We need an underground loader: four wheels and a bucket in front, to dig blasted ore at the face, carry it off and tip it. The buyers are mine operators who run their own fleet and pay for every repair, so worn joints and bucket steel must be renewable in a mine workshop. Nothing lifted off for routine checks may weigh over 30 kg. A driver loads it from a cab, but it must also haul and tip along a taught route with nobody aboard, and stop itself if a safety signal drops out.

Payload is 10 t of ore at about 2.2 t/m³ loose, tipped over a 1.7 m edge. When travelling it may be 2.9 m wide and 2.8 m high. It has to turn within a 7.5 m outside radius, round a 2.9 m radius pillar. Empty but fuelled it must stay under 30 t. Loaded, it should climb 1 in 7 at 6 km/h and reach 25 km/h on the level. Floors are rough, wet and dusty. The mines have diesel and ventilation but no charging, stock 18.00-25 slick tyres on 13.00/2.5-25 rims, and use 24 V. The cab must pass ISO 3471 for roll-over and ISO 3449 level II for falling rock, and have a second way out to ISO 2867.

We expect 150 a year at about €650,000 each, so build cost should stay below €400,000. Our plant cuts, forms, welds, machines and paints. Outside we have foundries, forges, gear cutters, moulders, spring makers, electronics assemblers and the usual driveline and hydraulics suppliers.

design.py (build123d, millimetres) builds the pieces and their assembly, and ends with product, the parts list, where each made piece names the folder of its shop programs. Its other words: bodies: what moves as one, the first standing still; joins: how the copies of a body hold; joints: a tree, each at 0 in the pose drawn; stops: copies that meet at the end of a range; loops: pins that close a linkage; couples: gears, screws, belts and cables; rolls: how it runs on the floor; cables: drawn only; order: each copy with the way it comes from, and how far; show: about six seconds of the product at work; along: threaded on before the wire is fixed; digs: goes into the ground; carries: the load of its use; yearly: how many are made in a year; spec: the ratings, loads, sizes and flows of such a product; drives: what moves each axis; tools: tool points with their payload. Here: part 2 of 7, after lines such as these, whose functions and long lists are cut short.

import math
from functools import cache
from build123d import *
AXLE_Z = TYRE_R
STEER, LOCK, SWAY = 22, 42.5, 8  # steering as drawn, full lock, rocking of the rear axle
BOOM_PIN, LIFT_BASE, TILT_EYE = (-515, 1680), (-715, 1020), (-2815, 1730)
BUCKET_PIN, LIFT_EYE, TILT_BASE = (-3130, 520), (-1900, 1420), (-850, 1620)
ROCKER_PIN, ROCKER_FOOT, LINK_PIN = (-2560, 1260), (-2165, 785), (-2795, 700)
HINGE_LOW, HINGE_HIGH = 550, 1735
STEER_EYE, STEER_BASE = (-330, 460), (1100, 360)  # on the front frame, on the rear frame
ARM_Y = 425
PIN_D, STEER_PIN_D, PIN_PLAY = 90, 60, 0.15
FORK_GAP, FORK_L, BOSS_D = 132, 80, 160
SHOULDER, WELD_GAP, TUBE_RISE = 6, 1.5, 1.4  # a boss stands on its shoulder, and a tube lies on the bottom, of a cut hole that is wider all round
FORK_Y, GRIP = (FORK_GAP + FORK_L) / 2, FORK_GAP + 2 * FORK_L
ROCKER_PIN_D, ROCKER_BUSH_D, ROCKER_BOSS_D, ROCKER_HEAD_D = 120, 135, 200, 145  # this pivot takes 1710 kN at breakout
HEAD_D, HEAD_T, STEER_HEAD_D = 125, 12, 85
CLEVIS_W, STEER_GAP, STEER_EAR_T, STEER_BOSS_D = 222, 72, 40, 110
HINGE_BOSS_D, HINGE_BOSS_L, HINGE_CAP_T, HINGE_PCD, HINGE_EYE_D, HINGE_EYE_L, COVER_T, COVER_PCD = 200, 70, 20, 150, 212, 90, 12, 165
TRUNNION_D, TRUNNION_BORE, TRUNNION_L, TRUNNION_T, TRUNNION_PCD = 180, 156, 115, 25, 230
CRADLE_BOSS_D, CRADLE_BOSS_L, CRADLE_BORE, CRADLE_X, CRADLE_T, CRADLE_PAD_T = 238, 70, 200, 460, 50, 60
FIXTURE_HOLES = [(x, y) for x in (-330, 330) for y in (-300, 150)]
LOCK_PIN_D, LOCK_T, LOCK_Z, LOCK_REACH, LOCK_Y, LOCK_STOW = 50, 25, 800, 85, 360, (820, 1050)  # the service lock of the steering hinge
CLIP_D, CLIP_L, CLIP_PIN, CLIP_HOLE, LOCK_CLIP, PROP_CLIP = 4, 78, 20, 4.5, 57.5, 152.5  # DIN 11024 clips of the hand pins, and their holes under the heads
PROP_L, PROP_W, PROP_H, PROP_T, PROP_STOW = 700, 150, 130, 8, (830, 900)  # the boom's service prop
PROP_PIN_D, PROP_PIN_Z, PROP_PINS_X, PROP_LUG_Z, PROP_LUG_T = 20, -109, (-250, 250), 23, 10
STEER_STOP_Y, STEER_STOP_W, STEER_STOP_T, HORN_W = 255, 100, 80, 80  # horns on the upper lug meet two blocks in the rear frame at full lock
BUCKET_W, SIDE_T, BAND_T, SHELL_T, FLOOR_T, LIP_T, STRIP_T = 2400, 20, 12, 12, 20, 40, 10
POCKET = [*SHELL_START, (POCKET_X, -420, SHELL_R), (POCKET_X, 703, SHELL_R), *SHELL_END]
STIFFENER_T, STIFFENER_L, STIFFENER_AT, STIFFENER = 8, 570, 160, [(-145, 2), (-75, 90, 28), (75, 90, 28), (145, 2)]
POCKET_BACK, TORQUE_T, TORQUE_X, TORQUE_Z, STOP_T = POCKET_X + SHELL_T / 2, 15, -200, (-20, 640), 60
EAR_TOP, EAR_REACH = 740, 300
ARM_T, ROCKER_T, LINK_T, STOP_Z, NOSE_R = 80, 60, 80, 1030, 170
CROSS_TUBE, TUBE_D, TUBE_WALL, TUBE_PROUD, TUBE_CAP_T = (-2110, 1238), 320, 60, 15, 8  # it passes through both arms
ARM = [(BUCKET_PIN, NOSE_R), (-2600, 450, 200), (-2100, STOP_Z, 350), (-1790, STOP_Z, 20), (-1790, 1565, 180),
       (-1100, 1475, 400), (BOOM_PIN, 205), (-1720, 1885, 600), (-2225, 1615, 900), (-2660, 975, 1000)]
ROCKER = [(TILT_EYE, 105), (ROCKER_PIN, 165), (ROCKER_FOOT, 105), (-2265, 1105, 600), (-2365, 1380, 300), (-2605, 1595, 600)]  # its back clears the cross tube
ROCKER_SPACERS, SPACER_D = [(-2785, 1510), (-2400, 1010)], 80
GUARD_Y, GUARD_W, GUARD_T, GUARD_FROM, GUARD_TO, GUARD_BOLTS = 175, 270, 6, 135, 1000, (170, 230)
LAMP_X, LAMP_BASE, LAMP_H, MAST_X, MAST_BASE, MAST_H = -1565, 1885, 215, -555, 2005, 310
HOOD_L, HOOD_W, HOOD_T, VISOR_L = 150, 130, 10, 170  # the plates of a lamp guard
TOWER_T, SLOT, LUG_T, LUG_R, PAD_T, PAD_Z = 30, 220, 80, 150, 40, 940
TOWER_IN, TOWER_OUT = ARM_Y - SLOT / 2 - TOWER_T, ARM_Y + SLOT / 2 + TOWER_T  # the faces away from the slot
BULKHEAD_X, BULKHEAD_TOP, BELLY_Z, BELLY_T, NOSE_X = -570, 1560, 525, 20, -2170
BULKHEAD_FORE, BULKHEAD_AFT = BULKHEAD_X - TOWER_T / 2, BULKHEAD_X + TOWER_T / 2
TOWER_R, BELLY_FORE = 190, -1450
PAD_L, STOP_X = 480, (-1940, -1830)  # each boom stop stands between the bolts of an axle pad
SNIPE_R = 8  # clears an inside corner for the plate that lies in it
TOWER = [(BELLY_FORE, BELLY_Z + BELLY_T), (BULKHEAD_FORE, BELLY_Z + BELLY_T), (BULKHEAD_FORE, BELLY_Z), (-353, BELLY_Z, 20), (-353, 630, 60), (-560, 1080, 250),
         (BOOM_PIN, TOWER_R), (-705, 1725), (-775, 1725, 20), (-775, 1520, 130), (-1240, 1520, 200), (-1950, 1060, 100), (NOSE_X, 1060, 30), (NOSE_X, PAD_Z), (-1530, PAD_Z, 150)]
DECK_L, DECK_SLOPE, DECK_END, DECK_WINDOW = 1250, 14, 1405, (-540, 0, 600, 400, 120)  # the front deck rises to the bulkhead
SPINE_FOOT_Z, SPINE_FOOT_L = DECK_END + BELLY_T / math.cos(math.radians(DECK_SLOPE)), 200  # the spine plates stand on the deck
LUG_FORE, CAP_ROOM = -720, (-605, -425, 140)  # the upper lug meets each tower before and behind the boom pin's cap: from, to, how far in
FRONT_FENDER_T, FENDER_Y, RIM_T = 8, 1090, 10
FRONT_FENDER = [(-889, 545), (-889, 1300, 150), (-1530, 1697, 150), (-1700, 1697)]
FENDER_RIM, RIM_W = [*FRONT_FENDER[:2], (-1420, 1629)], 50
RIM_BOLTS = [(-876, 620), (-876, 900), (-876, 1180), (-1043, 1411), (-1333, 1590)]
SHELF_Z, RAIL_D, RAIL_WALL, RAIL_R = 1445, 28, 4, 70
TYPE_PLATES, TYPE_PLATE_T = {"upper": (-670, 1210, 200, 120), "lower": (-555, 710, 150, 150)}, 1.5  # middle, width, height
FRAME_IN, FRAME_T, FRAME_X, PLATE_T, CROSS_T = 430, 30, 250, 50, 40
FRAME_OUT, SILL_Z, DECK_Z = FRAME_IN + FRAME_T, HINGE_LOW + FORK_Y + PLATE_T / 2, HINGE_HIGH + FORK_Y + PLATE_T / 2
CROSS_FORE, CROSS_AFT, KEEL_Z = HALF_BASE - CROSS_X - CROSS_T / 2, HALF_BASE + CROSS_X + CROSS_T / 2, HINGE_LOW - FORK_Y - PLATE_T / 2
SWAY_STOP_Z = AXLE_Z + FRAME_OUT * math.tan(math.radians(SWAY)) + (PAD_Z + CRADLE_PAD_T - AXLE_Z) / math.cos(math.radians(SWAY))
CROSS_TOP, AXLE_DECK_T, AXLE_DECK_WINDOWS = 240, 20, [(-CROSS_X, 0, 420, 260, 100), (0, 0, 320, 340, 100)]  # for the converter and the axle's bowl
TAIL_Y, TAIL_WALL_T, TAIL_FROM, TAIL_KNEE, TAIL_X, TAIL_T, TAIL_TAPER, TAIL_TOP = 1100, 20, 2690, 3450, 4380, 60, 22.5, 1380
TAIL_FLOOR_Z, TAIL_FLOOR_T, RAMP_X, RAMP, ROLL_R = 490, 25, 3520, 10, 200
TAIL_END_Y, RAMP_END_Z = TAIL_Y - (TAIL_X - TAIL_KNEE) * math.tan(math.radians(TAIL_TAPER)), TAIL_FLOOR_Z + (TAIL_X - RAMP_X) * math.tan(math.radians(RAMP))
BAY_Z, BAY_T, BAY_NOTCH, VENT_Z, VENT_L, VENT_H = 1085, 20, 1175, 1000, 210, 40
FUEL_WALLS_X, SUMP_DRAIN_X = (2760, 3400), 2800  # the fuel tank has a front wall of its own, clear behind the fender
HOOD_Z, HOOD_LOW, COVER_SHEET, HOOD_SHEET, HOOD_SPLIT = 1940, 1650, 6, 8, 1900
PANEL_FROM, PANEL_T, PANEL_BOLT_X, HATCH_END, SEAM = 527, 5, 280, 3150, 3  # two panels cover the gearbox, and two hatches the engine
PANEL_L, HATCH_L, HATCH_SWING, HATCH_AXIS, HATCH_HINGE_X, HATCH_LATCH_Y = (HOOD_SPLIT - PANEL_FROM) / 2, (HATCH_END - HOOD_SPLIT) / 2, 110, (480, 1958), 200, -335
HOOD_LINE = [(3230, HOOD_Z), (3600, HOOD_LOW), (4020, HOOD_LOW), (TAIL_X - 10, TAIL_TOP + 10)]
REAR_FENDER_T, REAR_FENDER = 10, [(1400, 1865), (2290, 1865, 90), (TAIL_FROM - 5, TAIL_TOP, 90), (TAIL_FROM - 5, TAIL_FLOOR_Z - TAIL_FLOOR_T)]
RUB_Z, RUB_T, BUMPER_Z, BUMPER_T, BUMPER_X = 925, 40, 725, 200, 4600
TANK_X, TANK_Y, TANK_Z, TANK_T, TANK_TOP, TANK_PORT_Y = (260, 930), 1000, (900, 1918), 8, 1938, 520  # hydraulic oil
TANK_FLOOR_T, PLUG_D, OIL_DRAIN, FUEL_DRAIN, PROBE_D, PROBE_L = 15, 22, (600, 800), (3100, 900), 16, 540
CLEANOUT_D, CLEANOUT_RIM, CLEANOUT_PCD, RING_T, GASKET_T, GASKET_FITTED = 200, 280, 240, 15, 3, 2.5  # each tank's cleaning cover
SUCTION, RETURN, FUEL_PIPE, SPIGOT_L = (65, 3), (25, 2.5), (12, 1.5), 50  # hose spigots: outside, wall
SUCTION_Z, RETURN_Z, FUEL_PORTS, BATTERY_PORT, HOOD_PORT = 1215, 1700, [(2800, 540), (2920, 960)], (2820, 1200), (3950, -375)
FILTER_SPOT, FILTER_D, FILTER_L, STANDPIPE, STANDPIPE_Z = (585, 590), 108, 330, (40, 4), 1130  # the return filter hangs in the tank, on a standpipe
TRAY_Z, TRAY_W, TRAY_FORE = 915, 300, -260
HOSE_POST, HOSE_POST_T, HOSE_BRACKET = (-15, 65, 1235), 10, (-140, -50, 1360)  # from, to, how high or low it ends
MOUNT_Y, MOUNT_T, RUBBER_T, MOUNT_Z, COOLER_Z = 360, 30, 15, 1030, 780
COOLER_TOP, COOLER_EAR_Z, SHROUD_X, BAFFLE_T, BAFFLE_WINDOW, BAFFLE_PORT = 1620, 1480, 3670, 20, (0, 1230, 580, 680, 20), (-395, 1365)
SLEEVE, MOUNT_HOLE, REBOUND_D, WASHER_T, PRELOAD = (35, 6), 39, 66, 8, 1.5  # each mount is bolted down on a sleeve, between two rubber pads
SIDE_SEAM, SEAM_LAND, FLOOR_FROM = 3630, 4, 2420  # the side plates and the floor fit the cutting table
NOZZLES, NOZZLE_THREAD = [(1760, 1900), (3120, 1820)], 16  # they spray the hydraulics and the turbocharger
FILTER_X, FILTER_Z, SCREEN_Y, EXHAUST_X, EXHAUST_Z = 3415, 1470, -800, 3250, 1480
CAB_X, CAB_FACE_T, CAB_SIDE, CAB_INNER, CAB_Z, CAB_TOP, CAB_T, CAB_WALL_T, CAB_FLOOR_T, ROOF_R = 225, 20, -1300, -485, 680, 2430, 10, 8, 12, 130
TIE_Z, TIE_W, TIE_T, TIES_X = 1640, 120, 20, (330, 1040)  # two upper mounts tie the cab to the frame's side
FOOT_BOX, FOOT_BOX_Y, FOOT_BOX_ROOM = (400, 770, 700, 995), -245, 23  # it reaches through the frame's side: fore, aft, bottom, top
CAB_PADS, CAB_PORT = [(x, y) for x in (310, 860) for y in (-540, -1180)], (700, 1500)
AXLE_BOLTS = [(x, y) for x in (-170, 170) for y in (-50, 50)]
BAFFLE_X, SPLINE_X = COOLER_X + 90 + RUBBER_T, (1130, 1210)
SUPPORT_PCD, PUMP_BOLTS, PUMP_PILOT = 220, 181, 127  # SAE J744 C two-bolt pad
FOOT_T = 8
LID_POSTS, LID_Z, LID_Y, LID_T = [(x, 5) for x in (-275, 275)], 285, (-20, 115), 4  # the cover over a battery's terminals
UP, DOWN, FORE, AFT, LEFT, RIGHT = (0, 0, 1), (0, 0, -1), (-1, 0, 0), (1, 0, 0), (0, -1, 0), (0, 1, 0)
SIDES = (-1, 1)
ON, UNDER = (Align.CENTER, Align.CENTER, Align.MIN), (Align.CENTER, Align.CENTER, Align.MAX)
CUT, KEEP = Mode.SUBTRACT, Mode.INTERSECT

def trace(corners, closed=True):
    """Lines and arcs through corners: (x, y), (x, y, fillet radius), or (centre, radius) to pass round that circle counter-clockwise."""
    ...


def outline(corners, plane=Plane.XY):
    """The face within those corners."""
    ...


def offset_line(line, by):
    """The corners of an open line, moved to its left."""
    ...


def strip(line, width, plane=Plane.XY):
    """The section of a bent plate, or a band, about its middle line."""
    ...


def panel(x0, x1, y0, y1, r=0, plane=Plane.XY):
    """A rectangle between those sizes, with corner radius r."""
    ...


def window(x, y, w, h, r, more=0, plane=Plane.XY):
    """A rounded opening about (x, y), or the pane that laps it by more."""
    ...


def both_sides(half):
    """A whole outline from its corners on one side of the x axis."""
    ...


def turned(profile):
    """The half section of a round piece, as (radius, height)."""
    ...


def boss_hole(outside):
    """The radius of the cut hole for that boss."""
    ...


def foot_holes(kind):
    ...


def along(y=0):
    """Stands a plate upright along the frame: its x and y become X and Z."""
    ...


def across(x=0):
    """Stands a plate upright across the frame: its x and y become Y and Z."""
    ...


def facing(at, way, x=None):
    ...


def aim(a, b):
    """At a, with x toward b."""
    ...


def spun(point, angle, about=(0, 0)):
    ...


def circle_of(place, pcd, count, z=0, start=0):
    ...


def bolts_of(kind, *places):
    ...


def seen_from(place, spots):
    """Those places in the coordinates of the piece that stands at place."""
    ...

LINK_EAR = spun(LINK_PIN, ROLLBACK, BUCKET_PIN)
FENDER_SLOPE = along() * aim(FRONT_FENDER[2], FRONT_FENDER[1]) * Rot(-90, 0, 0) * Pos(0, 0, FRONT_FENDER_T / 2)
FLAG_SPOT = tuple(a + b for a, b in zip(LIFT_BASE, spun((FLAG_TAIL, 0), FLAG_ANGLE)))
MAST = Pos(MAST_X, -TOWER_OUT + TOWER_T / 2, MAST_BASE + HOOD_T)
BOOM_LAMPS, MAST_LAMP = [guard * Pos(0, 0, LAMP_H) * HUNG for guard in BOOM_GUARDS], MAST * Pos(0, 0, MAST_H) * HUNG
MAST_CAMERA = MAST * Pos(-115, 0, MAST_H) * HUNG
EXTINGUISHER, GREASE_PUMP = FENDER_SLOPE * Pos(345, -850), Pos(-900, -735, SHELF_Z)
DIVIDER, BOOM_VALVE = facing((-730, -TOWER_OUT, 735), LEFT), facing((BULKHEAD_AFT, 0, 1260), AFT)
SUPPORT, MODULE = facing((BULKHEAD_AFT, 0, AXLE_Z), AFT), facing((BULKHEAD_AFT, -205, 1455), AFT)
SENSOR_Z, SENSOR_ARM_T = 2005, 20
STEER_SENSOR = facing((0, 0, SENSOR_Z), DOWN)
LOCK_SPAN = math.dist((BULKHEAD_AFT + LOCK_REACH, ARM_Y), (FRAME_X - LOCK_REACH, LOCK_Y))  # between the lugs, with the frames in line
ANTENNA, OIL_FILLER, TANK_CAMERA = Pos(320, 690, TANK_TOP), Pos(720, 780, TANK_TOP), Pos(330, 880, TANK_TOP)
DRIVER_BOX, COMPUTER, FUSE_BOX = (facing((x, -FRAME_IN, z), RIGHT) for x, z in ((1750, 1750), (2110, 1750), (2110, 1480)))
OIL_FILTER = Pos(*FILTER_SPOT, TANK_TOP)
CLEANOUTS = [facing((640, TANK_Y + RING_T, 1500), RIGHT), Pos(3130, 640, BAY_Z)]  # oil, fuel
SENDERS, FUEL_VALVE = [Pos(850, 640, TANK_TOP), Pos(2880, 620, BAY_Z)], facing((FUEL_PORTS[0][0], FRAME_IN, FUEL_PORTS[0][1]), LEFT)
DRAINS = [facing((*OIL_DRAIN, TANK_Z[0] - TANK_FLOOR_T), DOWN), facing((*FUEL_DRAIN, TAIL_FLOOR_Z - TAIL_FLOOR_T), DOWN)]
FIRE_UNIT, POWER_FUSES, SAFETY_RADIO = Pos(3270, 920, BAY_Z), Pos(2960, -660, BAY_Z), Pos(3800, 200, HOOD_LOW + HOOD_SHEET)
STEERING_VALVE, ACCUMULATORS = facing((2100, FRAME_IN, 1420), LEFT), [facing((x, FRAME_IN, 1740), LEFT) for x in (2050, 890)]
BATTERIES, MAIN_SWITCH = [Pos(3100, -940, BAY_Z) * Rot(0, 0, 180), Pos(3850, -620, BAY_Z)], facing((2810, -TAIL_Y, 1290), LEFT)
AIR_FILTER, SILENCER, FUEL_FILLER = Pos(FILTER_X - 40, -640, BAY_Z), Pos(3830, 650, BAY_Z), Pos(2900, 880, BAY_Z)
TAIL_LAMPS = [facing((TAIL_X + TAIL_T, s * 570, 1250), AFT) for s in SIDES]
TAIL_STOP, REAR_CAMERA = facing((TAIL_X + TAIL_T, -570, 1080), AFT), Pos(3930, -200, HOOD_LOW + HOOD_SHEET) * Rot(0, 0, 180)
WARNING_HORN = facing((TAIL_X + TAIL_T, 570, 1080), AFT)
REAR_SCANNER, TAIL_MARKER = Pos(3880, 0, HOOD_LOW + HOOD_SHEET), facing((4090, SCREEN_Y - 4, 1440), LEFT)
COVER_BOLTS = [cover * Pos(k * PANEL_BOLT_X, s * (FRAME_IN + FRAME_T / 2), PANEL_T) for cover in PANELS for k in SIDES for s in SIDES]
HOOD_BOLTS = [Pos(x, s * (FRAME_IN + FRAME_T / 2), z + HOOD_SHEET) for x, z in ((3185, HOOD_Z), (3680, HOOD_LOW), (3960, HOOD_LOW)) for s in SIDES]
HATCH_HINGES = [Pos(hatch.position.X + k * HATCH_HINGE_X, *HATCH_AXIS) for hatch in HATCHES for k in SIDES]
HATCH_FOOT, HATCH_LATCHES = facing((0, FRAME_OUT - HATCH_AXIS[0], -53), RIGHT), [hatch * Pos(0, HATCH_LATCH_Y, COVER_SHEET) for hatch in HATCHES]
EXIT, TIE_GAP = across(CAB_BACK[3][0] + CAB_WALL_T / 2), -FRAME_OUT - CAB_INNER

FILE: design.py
def make_link_ear():
    with BuildPart() as part:
        low, (fold, brow) = TORQUE_Z[0] - 15, offset_line(POCKET, -SHELL_T / 2)[3:5]
        toe = (aim(fold, brow) * Pos(EAR_REACH, 0)).position
        extrude(outline([(POCKET_BACK, low), (TORQUE_X + 15, low, 20), (LINK_EAR, 120), (TORQUE_X, EAR_TOP, 100), (toe.X, toe.Y + 10), (toe.X, toe.Y), fold]),
                TOWER_T / 2, both=True)
        with Locations(LINK_EAR):
            Hole(boss_hole(BOSS_D))
    return part.part


def torque_box(width):
    with BuildPart() as part:
        x, low, high = TORQUE_X - TORQUE_T / 2, TORQUE_Z[0] + TORQUE_T / 2, TORQUE_Z[1] - TORQUE_T / 2
        extrude(strip([(POCKET_BACK, low), (x, low, 35), (x, high, 35), (POCKET_BACK, high)], TORQUE_T), width / 2, both=True)
    return part.part


def make_middle_channel():
    return torque_box(2 * FORK_Y - TOWER_T)


def make_inner_channel():
    return torque_box(TOWER_IN - FORK_Y - TOWER_T / 2)


def make_outer_channel():
    return torque_box(SLOT)


def make_bucket_stop():
    """Meets the arm when the bucket is rolled back or dumped"""
    with BuildPart() as part:
        Box(STOP_T, SLOT, ARM_T)
    return part.part


def make_back_stiffener():
    with BuildPart() as part:
        extrude(strip(STIFFENER, STIFFENER_T), STIFFENER_L / 2, both=True)
    return part.part


def make_stiffener_end():
    with BuildPart() as part:
        extrude(outline([(STIFFENER[0][0], -0.6), (STIFFENER[3][0], -0.6), STIFFENER[2], STIFFENER[1]]), STIFFENER_T / 2, both=True)
    return part.part


# ================================================================ boom and linkage
def make_boom_arm():
    with BuildPart() as part:
        extrude(outline(ARM), ARM_T / 2, both=True)
        with Locations(BOOM_PIN, LIFT_EYE, BUCKET_PIN):
            Hole(boss_hole(BOSS_D))
        with Locations((CROSS_TUBE[0], CROSS_TUBE[1] + TUBE_RISE)):
            Hole(TUBE_D / 2 + WELD_GAP)
    return part.part


def make_cross_tube():
    with BuildPart() as part:
        Cylinder(TUBE_D / 2, 2 * (ARM_Y + TUBE_PROUD) + ARM_T)
        Hole(TUBE_D / 2 - TUBE_WALL)
    return part.part


def make_tube_cap():
    """Keeps mud out of the cross tube"""
    with BuildPart() as part:
        Cylinder(TUBE_D / 2 - TUBE_WALL + 15, TUBE_CAP_T, align=ON)
    return part.part


def make_rocker_ear():
    with BuildPart() as part:
        extrude(outline([(ROCKER_PIN, 150), (CROSS_TUBE, TUBE_D / 2 + 45)]), ARM_T / 2, both=True)
        with Locations(ROCKER_PIN):
            Hole(boss_hole(ROCKER_BOSS_D))
        with Locations((CROSS_TUBE[0], CROSS_TUBE[1] + TUBE_RISE)):
            Hole(TUBE_D / 2 + WELD_GAP)
    return part.part


def make_rocker_plate():
    with BuildPart() as part:
        extrude(outline(ROCKER), ROCKER_T / 2, both=True)
        with Locations(TILT_EYE, ROCKER_FOOT):
            Hole(boss_hole(BOSS_D))
        with Locations(ROCKER_PIN):
            Hole(boss_hole(ROCKER_BOSS_D))
    return part.part


def make_rocker_spacer():
    with BuildPart() as part:
        Cylinder(SPACER_D / 2, 2 * FORK_Y - ROCKER_T)
    return part.part


def make_bucket_link():
    with BuildPart() as part:
        waist = (LINK_PIN[0] + ROCKER_FOOT[0]) / 2, (LINK_PIN[1] + ROCKER_FOOT[1]) / 2
        extrude(outline([(LINK_PIN, 115), (waist[0], waist[1] - 60, 400), (ROCKER_FOOT, 115), (waist[0], waist[1] + 60, 400)]), LINK_T / 2, both=True)
        with Locations(LINK_PIN, ROCKER_FOOT):
            Hole(boss_hole(BOSS_D))
    return part.part


def make_rod_guard():
    """Slides over the tilt cylinder, and keeps falling rock off its rod."""
    with BuildPart() as part:
        y, z = GUARD_W / 2 - GUARD_T / 2, GUARD_T / 2
        extrude(strip([(-y, -60), (-y, z, 18), (y, z, 18), (y, -60)], GUARD_T, Plane.YZ.offset(GUARD_FROM)), GUARD_TO - GUARD_FROM)
        with Locations(*[(x, 0) for x in GUARD_BOLTS]):
            Hole(13.5 / 2)
    return part.part


def make_boom_prop():
    """For work under the raised boom it is laid over a lift cylinder's rod, between clevis and barrel, and its two pins close it beneath (ISO 10533)"""
    with BuildPart() as part:
        y, z = (PROP_W - PROP_T) / 2, -PROP_T / 2
        extrude(strip([(-y, -PROP_H), (-y, z, 18), (y, z, 18), (y, -PROP_H)], PROP_T, Plane.YZ), PROP_L / 2, both=True)
        with Locations(*[facing((x, 0, PROP_PIN_Z), RIGHT) for x in PROP_PINS_X]):
            Hole(PROP_PIN_D / 2 + 0.5)
    return part.part


def make_prop_lug():
    with BuildPart() as part:
        extrude(outline([(-30, -PROP_LUG_Z), (30, -PROP_LUG_Z), ((0, 0), 22)]), PROP_LUG_T / 2, both=True)
        Hole(PROP_PIN_D / 2 + 0.5)
    return part.part


def make_lamp_foot():
    with BuildPart() as part:
        Box(HOOD_L, HOOD_W, HOOD_T, align=UNDER)
    return part.part


def make_lamp_cheek():
    with BuildPart() as part:
        extrude(panel(-HOOD_L / 2, HOOD_L / 2, 0, LAMP_H), HOOD_T / 2, both=True)
        extrude(window(-5, LAMP_H - 85, 65, 105, 15), HOOD_T, both=True, mode=CUT)
    return part.part


def make_mast_cheek():
    with BuildPart() as part:
        extrude(panel(-HOOD_L / 2, HOOD_L / 2, 0, MAST_H), HOOD_T / 2, both=True)
        extrude(window(-10, MAST_H - 105, 95, 70, 15), HOOD_T, both=True, mode=CUT)
    return part.part


def make_lamp_roof():
    with BuildPart() as part:
        Box(HOOD_L, HOOD_W, HOOD_T, align=ON)
        with Locations(*foot_holes("lamp")):
            Hole(8 / 2)
    return part.part


def make_scanner_roof():
    with BuildPart() as part:
        Box(HOOD_L + 40, HOOD_W, HOOD_T, align=ON)
        with Locations(*foot_holes("scanner")):
            Hole(8 / 2)
    return part.part


def make_mast_roof():
    with BuildPart() as part:
        extrude(panel(-HOOD_L / 2 - VISOR_L, HOOD_L / 2, -HOOD_W / 2, HOOD_W / 2), HOOD_T)
        with Locations(*seen_from(MAST * Pos(0, 0, MAST_H), bolts_of("lamp", MAST_LAMP) + bolts_of("camera", MAST_CAMERA))):
            Hole(8 / 2)
    return part.part


def make_mast_post():
    with BuildPart() as part:
        extrude(panel(MAST_X - 35, MAST_X + 35, BOOM_PIN[1] + 150, MAST_BASE), SIDE_T / 2, both=True)
        with Locations(BOOM_PIN):
            Hole(TOWER_R)
    return part.part


# ================================================================ front frame
@cache
def tower_blank():
    with BuildPart() as part:
        extrude(outline(TOWER), TOWER_T / 2, both=True)
        with Locations(BOOM_PIN, LIFT_BASE):
            Hole(boss_hole(BOSS_D))
        with Locations(TOWER[1]):
            Hole(SNIPE_R)
    return part.part


def make_left_tower_plate():
    with BuildPart() as part:
        add(tower_blank())
        with Locations(FLAG_SPOT):
            Hole(12 / 2)
        with Locations(*seen_from(along(TOWER_T / 2 - TOWER_OUT), bolts_of("divider", DIVIDER))):
            Hole(8 / 2, 28)
    return part.part


def make_right_tower_plate():
    with BuildPart() as part:
        add(tower_blank())
        with Locations(FLAG_SPOT):
            Hole(12 / 2)
    return part.part


def make_inner_tower_plate():
    with BuildPart() as part:
        add(tower_blank())
        extrude(window(-960, 800, 300, 200, 80), TOWER_T, both=True, mode=CUT)  # hoses to the lift cylinder
    return part.part


def make_front_bulkhead():
    with BuildPart() as part:
        extrude(panel(-TOWER_IN, TOWER_IN, BELLY_Z - 25, BULKHEAD_TOP), TOWER_T / 2, both=True)
        extrude(window(0, 1055, 440, 150, 50), TOWER_T, both=True, mode=CUT)  # hose way
        with Locations((0, AXLE_Z)):
            Hole(165 / 2)
            with PolarLocations(SUPPORT_PCD / 2, 4, 45):
                Hole(12 / 2)
        with Locations(*seen_from(across(BULKHEAD_X), bolts_of("boom valve", BOOM_VALVE) + bolts_of("module", MODULE))):
            Hole(8 / 2, 28)
    return part.part


def make_tower_back():
    with BuildPart() as part:
        extrude(panel(-SLOT / 2, SLOT / 2, HINGE_LOW - 95, 1400), TOWER_T / 2, both=True)
    return part.part


def make_spine_plate():
    """Carries the tilt cylinder in front of the bulkhead and the upper hinge lug behind it."""
    with BuildPart() as part:
        top = HINGE_HIGH - LUG_T / 2
        toe = BULKHEAD_FORE - SPINE_FOOT_L, SPINE_FOOT_Z - SPINE_FOOT_L * math.tan(math.radians(DECK_SLOPE))
        extrude(outline([(TILT_BASE, 125), toe, (BULKHEAD_FORE, SPINE_FOOT_Z), (BULKHEAD_FORE, BULKHEAD_TOP), (BULKHEAD_AFT, BULKHEAD_TOP), (BULKHEAD_AFT, 1400),
                         (-500, 1400), (-300, 1660), (-300, top), (LUG_FORE, top)]), TOWER_T / 2, both=True)
        with Locations(TILT_BASE):
            Hole(boss_hole(BOSS_D))
        with Locations((BULKHEAD_FORE, BULKHEAD_TOP), (BULKHEAD_AFT, BULKHEAD_TOP)):
            Hole(SNIPE_R)
    return part.part


def make_upper_lug():
    """With a horn on each side, which ends the steering."""
    with BuildPart() as part:
        horn = [spun((FRAME_X - CROSS_T, STEER_STOP_Y + k * HORN_W / 2), LOCK) for k in (1, -1)]
        fore, aft, y = CAP_ROOM
        half = both_sides([(LUG_FORE, TOWER_IN), (fore, TOWER_IN), (fore, y, 40), (aft, y, 40), (aft, TOWER_IN), (-315, TOWER_IN), *horn])
        extrude(outline([*half[:8], ((0, 0), LUG_R), *half[8:]]), LUG_T / 2, both=True)
        Hole(boss_hole(HINGE_EYE_D))
    return part.part


def make_lower_lug():
    with BuildPart() as part:
        half = both_sides([(BULKHEAD_AFT, TOWER_IN), (-380, TOWER_IN)])
        extrude(outline([*half[:2], ((0, 0), LUG_R), *half[2:]]), LUG_T / 2, both=True)
        Hole(boss_hole(HINGE_EYE_D))
    return part.part


def make_steering_ear():
    with BuildPart() as part:
        eye = STEER_EYE[0], STEER_EYE[1] - ARM_Y
        extrude(outline([(BULKHEAD_AFT, -SLOT / 2 + 20), (eye, 70), (BULKHEAD_AFT, eye[1] + 70)]), STEER_EAR_T / 2, both=True)
        with Locations(eye):
            Hole(STEER_PIN_D / 2)
    return part.part


def make_front_belly():
    with BuildPart() as part:
        extrude(panel(BELLY_FORE, BULKHEAD_FORE, -TOWER_OUT, TOWER_OUT), BELLY_T)
        extrude(window(-1050, 0, 420, 340, 80), BELLY_T, mode=CUT)  # mud falls out here
    return part.part


def make_front_deck():
    with BuildPart() as part:
        extrude(panel(-DECK_L, 0, -TOWER_IN, TOWER_IN), BELLY_T)
        extrude(window(*DECK_WINDOW), BELLY_T, mode=CUT)
    return part.part


def make_axle_pad():
    with BuildPart() as part:
        extrude(panel(-PAD_L / 2, PAD_L / 2, -SLOT / 2, SLOT / 2), PAD_T)
        with Locations(*AXLE_BOLTS):
            Hole(24 / 2)
    return part.part


def make_boom_stop():
    with BuildPart() as part:
        extrude(panel(*STOP_X, -75, 75, 10), STOP_Z - PAD_Z - PAD_T)
    return part.part


def make_right_fender():
    with BuildPart() as part:
        extrude(strip(FRONT_FENDER, FRONT_FENDER_T), (FENDER_Y - TOWER_OUT) / 2, both=True)
    return part.part


def make_left_fender():
    with BuildPart() as part:
        add(make_right_fender())
        with Locations(*seen_from(along(-(FENDER_Y + TOWER_OUT) / 2), bolts_of("extinguisher", EXTINGUISHER))):
            Hole(8 / 2, 28)
    return part.part


def make_fender_rim():
    with BuildPart() as part:
        extrude(strip(FENDER_RIM, RIM_W), RIM_T / 2, both=True)
        with Locations(*RIM_BOLTS):
            Hole(8 / 2)
    return part.part


def make_fender_edge():
    with BuildPart() as part:
        extrude(strip([(FENDER_RIM[0][0], 400), *FENDER_RIM[1:]], RIM_W + 6), RIM_T / 2, both=True)
        with Locations(*RIM_BOLTS):
            Hole(10 / 2)
    return part.part


def make_pump_shelf():
    with BuildPart() as part:
        extrude(outline([(-1000, -TOWER_OUT), (-1000, -840, 30), (-820, -840, 30), (-750, -700, 30), (-750, -TOWER_OUT)]), -HOOD_T)
        with Locations(*seen_from(Pos(0, 0, SHELF_Z), bolts_of("grease pump", GREASE_PUMP))):
            Hole(8 / 2)
    return part.part


def make_shelf_gusset():
    with BuildPart() as part:
        extrude(outline([(-TOWER_OUT, SHELF_Z - HOOD_T), (-760, SHELF_Z - HOOD_T), (-TOWER_OUT, 1350)]), HOOD_T / 2, both=True)
    return part.part


def type_plate(which):
    with BuildPart() as part:
        extrude(window(*TYPE_PLATES[which], 6), TYPE_PLATE_T)
    return part.part


def make_upper_type_plate():
    return type_plate("upper")


def make_lower_type_plate():
    return type_plate("lower")


def tube_along(line, d=RAIL_D, wall=RAIL_WALL):
    with BuildPart() as part:
        path = trace(line, closed=False)
        with BuildSketch(Plane(line[0][:2], z_dir=Vector(*line[1][:2]) - Vector(*line[0][:2]))):
            Circle(d / 2)
            Circle(d / 2 - wall, mode=CUT)
        sweep(path=path)
    return part.part


RAIL_FOOT, RAIL_KNEE = ((FENDER_SLOPE * Pos(390, 0, z)).position for z in (0, 75))
HANDRAIL = [(RAIL_FOOT.X, RAIL_FOOT.Z), (RAIL_KNEE.X, RAIL_KNEE.Z, RAIL_R), (RAIL_KNEE.X, 1980, RAIL_R), (-965, 2035, RAIL_R), (-785, 1745, RAIL_R), (-785, SHELF_Z)]
GRAB_HANDLE = [(0, 0), (95, 0, RAIL_R - 10), (95, 440, RAIL_R - 10), (0, 440)]


def make_handrail():
    return tube_along(HANDRAIL)


def make_grab_handle():
    return tube_along(GRAB_HANDLE)


def make_sensor_arm():
    """Reaches from the upper lug over the hinge pin, and roofs the sensor."""
    with BuildPart() as part:
        z = SENSOR_Z + SENSOR_ARM_T / 2
        extrude(strip([(-370, HINGE_HIGH + LUG_T / 2), (-370, z, 3 * SENSOR_ARM_T), (50, z)], SENSOR_ARM_T), 55, both=True)
        with Locations(*seen_from(along(), bolts_of("sensor", STEER_SENSOR))):
            Hole(8 / 2, 24)
    return part.part


def make_lock_bar():
    """Ties the two lock lugs for service, and is stowed with the same hand pins on two more, in front of the oil tank"""
    with BuildPart() as part:
        extrude(outline([((0, 0), 60), ((LOCK_SPAN, 0), 60)]), LOCK_T)
        with Locations((0, 0), (LOCK_SPAN, 0)):
            Hole(LOCK_PIN_D / 2)
    return part.part


def make_lock_lug():
    with BuildPart() as part:
        extrude(outline([(0, -70), ((LOCK_REACH, 0), 65), (0, 70)]), FRAME_T)
        with Locations((LOCK_REACH, 0)):
            Hole(LOCK_PIN_D / 2)
    return part.part


def make_lock_pin():
    with BuildPart() as part:
        r, grip, tip, length = LOCK_PIN_D / 2 - 0.3, FRAME_T + LOCK_T - 0.5, CLIP_PIN / 2 - 0.1, LOCK_CLIP + 10
        revolve(turned([(0, -length), (tip - 1, -length), (tip, 1 - length), (tip, -grip), (r - 1.5, -grip), (r, 4 - grip), (r, 0), (34, 0), (34, HEAD_T - 1), (33, HEAD_T),
                        (0, HEAD_T)]), Axis.Z)
        with Locations(facing((0, 0, -LOCK_CLIP), AFT)):
            Hole(CLIP_HOLE / 2)
    return part.part


# ================================================================ rear frame
@cache
def frame_side_blank():
    """The whole side of the rear frame, which is welded from two plates."""
    with BuildPart() as part:
        extrude(outline([(FRAME_X, SILL_Z), (CROSS_FORE, SILL_Z), (CROSS_FORE, KEEL_Z), (CROSS_FORE + CROSS_T, KEEL_Z), (CROSS_FORE + CROSS_T, SWAY_STOP_Z, 20),
                         (CROSS_AFT - CROSS_T, SWAY_STOP_Z, 20), (CROSS_AFT - CROSS_T, KEEL_Z), (CROSS_AFT, KEEL_Z), (CROSS_AFT, TAIL_FLOOR_Z), (RAMP_X, TAIL_FLOOR_Z, ROLL_R),
                         (TAIL_X, RAMP_END_Z), (TAIL_X, HOOD_LINE[3][1] - 8), (*HOOD_LINE[2], 20), (*HOOD_LINE[1], 26), (*HOOD_LINE[0], 20), (520, HOOD_Z), (420, DECK_Z),
                         (FRAME_X, DECK_Z)]), FRAME_T / 2, both=True)
        with Locations(*seen_from(along(FRAME_IN + FRAME_T / 2), (COVER_BOLTS + HOOD_BOLTS)[1::2])):
            Hole(10 / 2, 40)
    return part.part


def make_tail_side():
    with BuildPart() as part:
        add(frame_side_blank())
        split(bisect_by=Plane.YZ.offset(SIDE_SEAM), keep=Keep.TOP)
        for s in SIDES:  # double bevel for a weld through the whole thickness
            split(bisect_by=Plane((SIDE_SEAM, 0, s * SEAM_LAND / 2), z_dir=(-1, 0, s)), keep=Keep.BOTTOM)
    return part.part


def make_left_frame_side():
    with BuildPart() as part:
        add(frame_side_blank())
        split(bisect_by=Plane.YZ.offset(SIDE_SEAM), keep=Keep.BOTTOM)
        with Locations((FILTER_X, FILTER_Z)):  # intake duct
            Hole(140 / 2)
        with Locations(BATTERY_PORT, CAB_PORT):  # battery leads, cab harness
            Hole(100 / 2)
        fore, aft, _, top = FOOT_BOX
        extrude(panel(fore - FOOT_BOX_ROOM, aft + FOOT_BOX_ROOM, SILL_Z - 50, top + FOOT_BOX_ROOM, 40), FRAME_T, both=True, mode=CUT)  # the cab's foot box
        with Locations(*[(x, TIE_Z) for x in TIES_X]):
            Hole(20 / 2)
        fittings = bolts_of("driver box", DRIVER_BOX) + bolts_of("computer", COMPUTER) + bolts_of("fuse box", FUSE_BOX)
        with Locations(*seen_from(along(-FRAME_IN - FRAME_T / 2), fittings)):
            Hole(8 / 2, 28)
    return part.part


def make_right_frame_side():
    with BuildPart() as part:
        add(frame_side_blank())
        split(bisect_by=Plane.YZ.offset(SIDE_SEAM), keep=Keep.BOTTOM)
        extrude(panel(FRAME_X, 540, DECK_Z - 10, HOOD_Z), FRAME_T / 2, both=True)  # the oil tank's inner wall
        with Locations((EXHAUST_X, EXHAUST_Z)):  # exhaust pipe
            Hole(150 / 2)
        for z in (SUCTION_Z, RETURN_Z):  # suction and return hoses
            extrude(window(1240, z, 260, 120, 50), FRAME_T, both=True, mode=CUT)
        with Locations(*FUEL_PORTS):
            Hole((FUEL_PIPE[0] + 0.25) / 2)
        with Locations((FILTER_SPOT[0], STANDPIPE_Z + TUBE_RISE)):
            Hole(STANDPIPE[0] / 2 + WELD_GAP)
        with Locations(BATTERY_PORT):  # leads to the fuel sender and the fire unit
            Hole(100 / 2)
        with Locations(*NOZZLES):
            Hole(NOZZLE_THREAD / 2)
        fittings = bolts_of("steering valve", STEERING_VALVE) + bolts_of("accumulator", *ACCUMULATORS) + bolts_of("fuel valve", FUEL_VALVE)
        fittings += bolts_of("hatch hinge", *[place * HATCH_FOOT for place in HATCH_HINGES])
        with Locations(*seen_from(along(FRAME_IN + FRAME_T / 2), fittings)):
            Hole(8 / 2, 28)
    return part.part


def make_lower_hinge_plate():
    with BuildPart() as part:
        extrude(outline([((0, 0), LUG_R + 10), *both_sides([(FRAME_X, FRAME_OUT), (CROSS_FORE, FRAME_OUT)])]), PLATE_T / 2, both=True)
        Hole(boss_hole(HINGE_BOSS_D))
        with Locations(*[(STEER_BASE[0], s * STEER_BASE[1]) for s in SIDES]):
            Hole(boss_hole(STEER_BOSS_D))
        for s in SIDES:  # steering hoses pass the upper plate, and mud the lower
            extrude(window(1155, s * 170, 90, 110, 40), PLATE_T, both=True, mode=CUT)
    return part.part


def make_upper_hinge_plate():
    with BuildPart() as part:
        extrude(outline([((0, 0), LUG_R + 10), *both_sides([(FRAME_X, FRAME_IN), (480, FRAME_IN)])]), PLATE_T / 2, both=True)
        Hole(boss_hole(HINGE_BOSS_D))
    return part.part


def make_hinge_web():
    """Stands across between two hinge plates."""
    with BuildPart() as part:
        Box(240, 2 * FORK_Y - PLATE_T, CROSS_T)
    return part.part


def make_steering_stop():
    with BuildPart() as part:
        Box(STEER_STOP_W, 2 * FORK_Y - PLATE_T, STEER_STOP_T, align=ON)
    return part.part


def make_keel():
    with BuildPart() as part:
        extrude(panel(FRAME_X, CROSS_FORE, PLATE_T / 2 - FORK_Y, FORK_Y - PLATE_T / 2), FRAME_T / 2, both=True)
    return part.part


def make_rear_bulkhead():
    with BuildPart() as part:
        extrude(panel(-FRAME_IN, FRAME_IN, SILL_Z, HINGE_HIGH - FORK_Y - PLATE_T / 2), SIDE_T / 2, both=True)
        extrude(window(0, AXLE_Z - 10, 300, 185, 60), SIDE_T, both=True, mode=CUT)  # midship shaft
        extrude(window(0, 1260, 720, 540, 90), SIDE_T, both=True, mode=CUT)  # hoses
    return part.part


def make_hose_tray():
    with BuildPart() as part:
        y = TRAY_W / 2
        extrude(strip([(-y, 50), (-y, 3, 18), (y, 3, 18), (y, 50)], COVER_SHEET, Plane.YZ.offset(TRAY_FORE)), FRAME_X - TRAY_FORE)
    return part.part

def make_hose_post():
    """The hoses and leads are clipped to it on the hinge's axis, so that steering bends them and doesn't pull"""
    with BuildPart() as part:
        extrude(panel(*HOSE_POST[:2], TRAY_Z + COVER_SHEET, HOSE_POST[2]), HOSE_POST_T / 2, both=True)
    return part.part


def make_hose_bracket():
    with BuildPart() as part:
        extrude(panel(*HOSE_BRACKET, HINGE_HIGH - FORK_Y - PLATE_T / 2, 8), SIDE_T)
    return part.part


def make_baffle():
    """Closes the bay round the cooler, so that its hot air can't come back to the fan, and holds the cooler's top"""
    with BuildPart() as part:
        extrude(panel(-FRAME_IN, FRAME_IN, TAIL_FLOOR_Z + (BAFFLE_X + BAFFLE_T - RAMP_X) * math.tan(math.radians(RAMP)), HOOD_LOW - 8), BAFFLE_T)
        extrude(window(*BAFFLE_WINDOW), BAFFLE_T, mode=CUT)
        with Locations(BAFFLE_PORT):  # leads to the tail
            Hole(40 / 2)
        with Locations(*[(s * MOUNT_Y, COOLER_EAR_Z) for s in SIDES]):
            Hole(20 / 2)
    return part.part


def make_cross_member():
    with BuildPart() as part:
        extrude(panel(-FRAME_IN, FRAME_IN, KEEL_Z - AXLE_Z, CROSS_TOP), CROSS_T / 2, both=True)
        Hole(TRUNNION_D / 2)
        with PolarLocations(TRUNNION_PCD / 2, 8):
            Hole(16 / 2)
        with Locations(*FIXTURE_HOLES):
            Hole(7 / 2)
    return part.part


def make_axle_deck():
    """Lies on both cross members, and ties the frame's sides together over the rear axle"""
    with BuildPart() as part:
        Box(CROSS_AFT - CROSS_FORE, 2 * FRAME_IN, AXLE_DECK_T, align=ON)
        for sizes in AXLE_DECK_WINDOWS:
            extrude(window(*sizes), AXLE_DECK_T, mode=CUT)
    return part.part


def make_cradle_end():
    with BuildPart() as part:
        y, top = ARM_Y + SLOT / 2, PAD_Z + CRADLE_PAD_T - AXLE_Z
        extrude(outline([(-y, top), (-y, 60), ((0, 0), 180), (y, 60), (y, top), (250, top), (120, 195, 100), (-120, 195, 100), (-250, top)]), CRADLE_T / 2, both=True)
        Hole(boss_hole(CRADLE_BOSS_D))
    return part.part


def make_cradle_pad():
    with BuildPart() as part:
        Box(2 * CRADLE_X - CRADLE_T, SLOT, CRADLE_PAD_T, align=ON)
        with Locations(*AXLE_BOLTS):
            Hole(24 / 2)
    return part.part


RAMP_PLANE = Plane((RAMP_X, 0, TAIL_FLOOR_Z)).rotated((0, -RAMP, 0))
QUARTER = Plane((TAIL_KNEE, -TAIL_Y, 0), x_dir=(*spun((1, 0), TAIL_TAPER), 0), z_dir=(*spun((0, -1), TAIL_TAPER), 0))  # the outer face behind the knee


def make_tail_floor():
    with BuildPart() as part:
        back = TAIL_FLOOR_T * math.sin(math.radians(RAMP))
        line = [(FLOOR_FROM, TAIL_FLOOR_Z), (RAMP_X, TAIL_FLOOR_Z, ROLL_R), (TAIL_X - back, RAMP_END_Z - back * math.tan(math.radians(RAMP)))]
        extrude(strip(offset_line(line, -TAIL_FLOOR_T / 2), TAIL_FLOOR_T, Plane.XZ), TAIL_Y, both=True)
        ramp, start = (TAIL_X - RAMP_X) / math.cos(math.radians(RAMP)), TAIL_Y - (RAMP_X + 40 - TAIL_KNEE) * math.tan(math.radians(TAIL_TAPER))
        for s in SIDES:
            extrude(panel(CROSS_AFT, TAIL_FROM, s * FRAME_OUT, s * TAIL_Y), TAIL_TOP, mode=CUT)
            extrude(outline([(TAIL_KNEE, s * TAIL_Y), (RAMP_X - 30, s * start), (RAMP_X + 45, s * start), (RAMP_X + 45, s * TAIL_Y)]), TAIL_TOP, mode=CUT)
            extrude(outline([(40, s * start), (ramp, s * (TAIL_END_Y - 1)), (ramp, s * TAIL_Y), (30, s * TAIL_Y), (30, s * start)], RAMP_PLANE), 60, both=True, mode=CUT)
        extrude(window(SUMP_DRAIN_X, 0, 300, 240, 60), TAIL_TOP, mode=CUT)  # under the sump's plug
        with Locations(DRAINS[1]):
            Hole(PLUG_D / 2, 30)
    return part.part


@cache
def tail_wall_blank():
    """The left wall of the tail: straight, then drawn in, with its lower edge on the ramp."""
    with BuildPart() as part:
        line = [(TAIL_FROM, -TAIL_Y), (TAIL_KNEE, -TAIL_Y, ROLL_R), (TAIL_X, -TAIL_END_Y)]
        extrude(strip(offset_line(line, TAIL_WALL_T / 2), TAIL_WALL_T, Plane.XY.offset(TAIL_FLOOR_Z)), TAIL_TOP - TAIL_FLOOR_Z)
        start, end = ((x - TAIL_KNEE) / math.cos(math.radians(TAIL_TAPER)) for x in (RAMP_X - 18, TAIL_X + 1))
        extrude(outline([(start, TAIL_FLOOR_Z), (end, TAIL_FLOOR_Z), (end, RAMP_END_Z + 0.3)], QUARTER), 60, both=True, mode=CUT)
    return part.part


def make_left_tail_wall():
    with BuildPart() as part:
        add(tail_wall_blank())
        side = Plane.XZ.offset(TAIL_Y)
        extrude(panel(2960, TAIL_KNEE + 100, BAY_NOTCH, TAIL_TOP + 50, 20, side), 90, both=True, mode=CUT)
        extrude(panel(0, 490, BAY_NOTCH, TAIL_TOP + 50, 20, QUARTER), 90, both=True, mode=CUT)
        for x, plane in ((2820, side), (3120, side), (TAIL_KNEE - 10, side), (10, QUARTER), (400, QUARTER)):  # the third vent runs round the knee
            extrude(window(x, VENT_Z, VENT_L, VENT_H, 6, plane=plane), 60, both=True, mode=CUT)
        extrude(window(900, 1290, 60, 100, 28, plane=QUARTER), 60, both=True, mode=CUT)  # lifting eye
        with Locations(*bolts_of("main switch", MAIN_SWITCH)):
            Hole(8 / 2, 30)
        with Locations(MAIN_SWITCH):
            Hole(50 / 2, 30)
    return part.part


def make_right_tail_wall():
    with BuildPart() as part:
        add(tail_wall_blank())
        extrude(window(900, 1290, 60, 100, 28, plane=QUARTER), 60, both=True, mode=CUT)
        mirror(about=Plane.XZ, mode=Mode.REPLACE)
    return part.part


def make_wall_plate():
    """Welded on low, behind the wheel."""
    with BuildPart() as part:
        extrude(window(0, 0, 170, 60, 10), COVER_SHEET)
    return part.part


def bay_deck(s):
    inner = offset_line([(TAIL_FROM, -TAIL_Y), (TAIL_KNEE, -TAIL_Y, ROLL_R), (TAIL_X, -TAIL_END_Y)], TAIL_WALL_T)
    return outline([(c[0], -s * c[1], *c[2:]) for c in [*inner, (TAIL_X, inner[2][1]), (TAIL_X, -FRAME_OUT), (TAIL_FROM, -FRAME_OUT)]])


def make_left_deck():
    with BuildPart() as part:
        extrude(bay_deck(-1), -BAY_T)
        with Locations(*seen_from(Pos(0, 0, BAY_Z), bolts_of("battery", *BATTERIES) + bolts_of("air filter", AIR_FILTER) + bolts_of("power fuses", POWER_FUSES))):
            Hole(8 / 2, 24)
    return part.part


def make_right_deck():
    with BuildPart() as part:
        extrude(bay_deck(1), -BAY_T)
        fittings = bolts_of("silencer", SILENCER) + bolts_of("filler", FUEL_FILLER) + bolts_of("fire unit", FIRE_UNIT) + bolts_of("sender", SENDERS[1])
        with Locations(*seen_from(Pos(0, 0, BAY_Z), fittings + circle_of(CLEANOUTS[1], CLEANOUT_PCD, 8, FOOT_T))):
            Hole(8 / 2, 24)  # blind, so that the tank stays tight
        for place, d in ((FUEL_FILLER, 80), (SENDERS[1], PROBE_D + 4), (CLEANOUTS[1], CLEANOUT_D)):
            with Locations((place.position.X, place.position.Y)):
                Hole(d / 2)
    return part.part


def make_fuel_tank_wall():
    """Two of them close the part of the right side box that holds the fuel"""
    with BuildPart() as part:
        extrude(panel(FRAME_OUT, TAIL_Y - TAIL_WALL_T, TAIL_FLOOR_Z, BAY_Z - BAY_T), TANK_T / 2, both=True)
    return part.part


def make_tail_plate():
    with BuildPart() as part:
        extrude(outline([(-TAIL_END_Y, 610), (TAIL_END_Y, 610), (TAIL_END_Y, TAIL_TOP, 20), (-TAIL_END_Y, TAIL_TOP, 20)]), TAIL_T / 2, both=True)
        for k in range(6):  # the cooler's air leaves here
            extrude(window(135 * (k - 2.5), 1150, 80, 330, 35), TAIL_T, both=True, mode=CUT)
        with Locations(*seen_from(across(TAIL_X + TAIL_T / 2), bolts_of("lamp", *TAIL_LAMPS) + bolts_of("stop", TAIL_STOP) + bolts_of("horn", WARNING_HORN))):
            Hole(8 / 2, 28)
    return part.part


def make_bumper():
    with BuildPart() as part:
        grip = TAIL_Y - (4050 - TAIL_KNEE) * math.tan(math.radians(TAIL_TAPER))
        half = [(TAIL_X + TAIL_T, TAIL_END_Y), (TAIL_X, TAIL_END_Y), (4050, grip), (4075, grip + 45, 20), (BUMPER_X, TAIL_END_Y - 25, 80)]
        extrude(outline(both_sides(half)), BUMPER_T / 2, both=True)
    return part.part


def make_rub_rail():
    with BuildPart() as part:
        extrude(outline([(TAIL_FROM + 30, -TAIL_Y), (TAIL_KNEE, -TAIL_Y, ROLL_R), (TAIL_X, -TAIL_END_Y), (TAIL_X + TAIL_T, -TAIL_END_Y), (TAIL_X + TAIL_T, 0), (BUMPER_X - 20, 0),
                         (BUMPER_X - 20, 35 - TAIL_END_Y, 60), (TAIL_KNEE + 8, -TAIL_Y - 40, ROLL_R), (TAIL_FROM + 30, -TAIL_Y - 40)]), RUB_T / 2, both=True)
    return part.part


def make_tow_eye():
    with BuildPart() as part:
        extrude(outline([(0, -90), ((85, 0), 75), (0, 90)]), TAIL_T / 2, both=True)
        with Locations((85, 0)):
            Hole(75 / 2)
    return part.part


def make_rear_fender():
    with BuildPart() as part:
        extrude(strip(REAR_FENDER, REAR_FENDER_T), (TAIL_Y - FRAME_OUT) / 2, both=True)
    return part.part


def make_rear_fender_rim():
    with BuildPart() as part:
        extrude(strip(offset_line([(2250, REAR_FENDER[1][1]), (2290, 1865, 70), *REAR_FENDER[2:]], -10), 50), RIM_T / 2, both=True)
    return part.part


def make_tank_wall():
    with BuildPart() as part:
        x0, x1, y = TANK_X[0] + TANK_T / 2, TANK_X[1] - TANK_T / 2, TANK_Y - TANK_T / 2
        extrude(strip([(x0, FRAME_OUT), (x0, y, 70), (x1, y, 70), (x1, FRAME_OUT)], TANK_T), TANK_Z[1] - TANK_Z[0])
        for z, (d, wall) in ((SUCTION_Z, SUCTION), (RETURN_Z, RETURN)):
            with Locations(facing((x1, TANK_PORT_Y, z - TANK_Z[0]), AFT)):
                Hole(d / 2 - wall, 20)
        with Locations(Pos(0, 0, -TANK_Z[0]) * CLEANOUTS[0]):
            Hole(CLEANOUT_D / 2, 30)
    return part.part


TANK_PLAN = [(TANK_X[0], FRAME_OUT), (TANK_X[1], FRAME_OUT), (TANK_X[1], TANK_Y, 74), (TANK_X[0], TANK_Y, 74)]


def make_tank_floor():
    with BuildPart() as part:
        extrude(outline(TANK_PLAN), TANK_FLOOR_T)
        with Locations(OIL_DRAIN):
            Hole(PLUG_D / 2)
    return part.part


def make_tank_top():
    with BuildPart() as part:
        extrude(outline(TANK_PLAN), TANK_TOP - TANK_Z[1])
        fittings = bolts_of("antenna", ANTENNA) + bolts_of("filler", OIL_FILLER) + bolts_of("camera", TANK_CAMERA) + bolts_of("oil filter", OIL_FILTER)
        with Locations(*seen_from(Pos(0, 0, TANK_Z[1]), fittings + bolts_of("sender", SENDERS[0]))):
            Hole(8 / 2, 24)  # blind, so that the tank stays tight
        with Locations((OIL_FILLER.position.X, OIL_FILLER.position.Y)):
            Hole(80 / 2)
        with Locations(FILTER_SPOT):
            Hole(FILTER_D / 2 + 1)
        with Locations((SENDERS[0].position.X, SENDERS[0].position.Y)):
            Hole(PROBE_D / 2 + 2)
    return part.part


def cleanout_disc(thickness, bore, bolt_hole):
    with BuildPart() as part:
        Cylinder(CLEANOUT_RIM / 2, thickness, align=ON)
        if bore:
            Hole(bore / 2)
        with PolarLocations(CLEANOUT_PCD / 2, 8):
            Hole(bolt_hole / 2)
    return part.part


def make_cover_ring():
    return cleanout_disc(RING_T, CLEANOUT_D, 8)


def make_cover_gasket():
    return cleanout_disc(GASKET_T, CLEANOUT_D, 9)


def make_tank_cover():
    return cleanout_disc(TANK_T, 0, 9)


def pipe(section, length):
    with BuildPart() as part:
        Cylinder(section[0] / 2, length, align=ON)
        Hole(section[0] / 2 - section[1])
    return part.part


def make_suction_spigot():
    return pipe(SUCTION, SPIGOT_L)


def make_return_spigot():
    return pipe(RETURN, SPIGOT_L)


def make_fuel_spigot():
    return pipe(FUEL_PIPE, FRAME_T + SPIGOT_L)


STANDPIPE_LINE = [(FRAME_IN - SPIGOT_L, STANDPIPE_Z), (FILTER_SPOT[1], STANDPIPE_Z, 100), (FILTER_SPOT[1], 1350)]  # a hose joins it to the filter


def make_standpipe():
    return tube_along(STANDPIPE_LINE, *STANDPIPE)


def make_mount_sleeve():
    return pipe(SLEEVE, MOUNT_T + 2 * RUBBER_T - PRELOAD)


def make_cab_sleeve():
    return pipe(SLEEVE, CAB_FLOOR_T + 2 * RUBBER_T - PRELOAD)


def make_tie_sleeve():
    return pipe(SLEEVE, TIE_GAP + CAB_WALL_T + TIE_T + RUBBER_T - PRELOAD)


def make_tie_pad():
    with BuildPart() as part:
        Cylinder(45, TIE_GAP, align=ON)
        Hole(SLEEVE[0] / 2 + 0.15)
    return part.part


def make_mount_washer():
    with BuildPart() as part:
        Cylinder(REBOUND_D / 2, WASHER_T, align=ON)
        Hole(22 / 2)
    return part.part


def make_rebound_pad():
    with BuildPart() as part:
        Cylinder(REBOUND_D / 2, RUBBER_T, align=ON)
        Hole(SLEEVE[0] / 2 + 0.15)
    return part.part


def make_mount_bracket():
    with BuildPart() as part:
        extrude(outline([(90, FRAME_IN - MOUNT_Y), (-90, FRAME_IN - MOUNT_Y), ((0, 0), 55)]), -MOUNT_T)
        Hole(20 / 2)
    return part.part


def make_rubber_pad():
    with BuildPart() as part:
        Cylinder(45, RUBBER_T, align=ON)
        Hole(SLEEVE[0] / 2 + 0.15)
    return part.part


def make_front_cover():
    """One of two, each light enough for one person."""
    with BuildPart() as part:
        extrude(window(0, 0, PANEL_L - SEAM, 2 * FRAME_OUT - 4, 10), PANEL_T)
        with GridLocations(2 * PANEL_BOLT_X, 2 * FRAME_IN + FRAME_T, 2, 2):
            Hole(11 / 2)
        for s in SIDES:  # hand holes
            extrude(window(s * 220, 0, 40, 140, 18), PANEL_T, mode=CUT)
    return part.part


def make_engine_hatch():
    with BuildPart() as part:
        extrude(window(0, 0, HATCH_L - SEAM, 2 * FRAME_OUT - 4, 10), COVER_SHEET)
        for k in range(6):  # cooling air enters here
            extrude(window(90 * (k - 2.5), 35, 40, 600, 15), COVER_SHEET, mode=CUT)
        with Locations((0, HATCH_LATCH_Y)):
            Hole(32 / 2)
            with Locations(*foot_holes("latch")):
                Hole(8 / 2)
    return part.part


def make_hatch_keeper():
    """The tongue rides under its ramp and draws the hatch down."""
    with BuildPart() as part:
        extrude(outline([(-60, 10), (-20, 0), (30, 0), (30, 25), (-60, 25)]), -FRAME_T)
    return part.part


def make_battery_cover():
    with BuildPart() as part:
        (left, right), z = LID_Y, LID_T / 2
        extrude(strip([(left, -50), (left, z, 9), (right, z, 9), (right, -50)], LID_T, Plane.YZ), LID_POSTS[1][0] + 15, both=True)
        with Locations(*LID_POSTS):
            Hole(9 / 2, 10)
    return part.part


def make_engine_hood():
    """Stays on for service, so that the scanner keeps its aim."""
    with BuildPart() as part:
        line = [(HATCH_END + SEAM / 2, HOOD_Z), (*HOOD_LINE[0], 20), (*HOOD_LINE[1], 26), (*HOOD_LINE[2], 20), (HOOD_LINE[3][0], HOOD_LINE[3][1] + 1)]
        extrude(strip(offset_line(line, HOOD_SHEET / 2), HOOD_SHEET, Plane.XZ), FRAME_OUT - 2, both=True)
        with Locations(*HOOD_BOLTS):
            Hole(11 / 2, 20)
        with Locations(*bolts_of("scanner", REAR_SCANNER), *bolts_of("camera", REAR_CAMERA), *bolts_of("radio", SAFETY_RADIO)):
            Hole(8 / 2, 28)
        with Locations((*HOOD_PORT, HOOD_LOW)):  # sensor leads
            Hole(40 / 2, 20)
        slope = Plane(along() * aim(*line[3:]) * Rot(-90, 0, 0))
        for k in range(4):  # the cooling air leaves here and through the tail plate
            extrude(window(90 + 85 * k, 0, 50, 700, 15, plane=slope), 20, both=True, mode=CUT)
    return part.part


def make_filter_screen():
    with BuildPart() as part:
        extrude(outline([(3620, BAY_Z), (3700, BAY_Z), (3700, 1390, 20), (4010, 1390, 20), (4010, BAY_Z), (4090, BAY_Z), (4090, 1390),
                         (4150, 1390), (4150, 1500, 100), (4020, 1690, 200), (3620, 1690, 30)]), 4, both=True)
        with Locations((3810, 1545)), GridLocations(100, 65, 4, 4):
            Hole(36 / 2)
        with Locations(*seen_from(along(SCREEN_Y), bolts_of("marker", TAIL_MARKER))):
            Hole(8 / 2)
    return part.part


def make_step():
    with BuildPart() as part:
        extrude(strip([(-190, 0), (-190, -200, 30), (190, -200, 30), (190, 0)], CAB_WALL_T), 45, both=True)
    return part.part


def make_tail_step():
    with BuildPart() as part:
        extrude(strip([(-170, 0), (-170, -110, 30), (170, -110, 30), (170, 0)], CAB_WALL_T), 40, both=True)
    return part.part
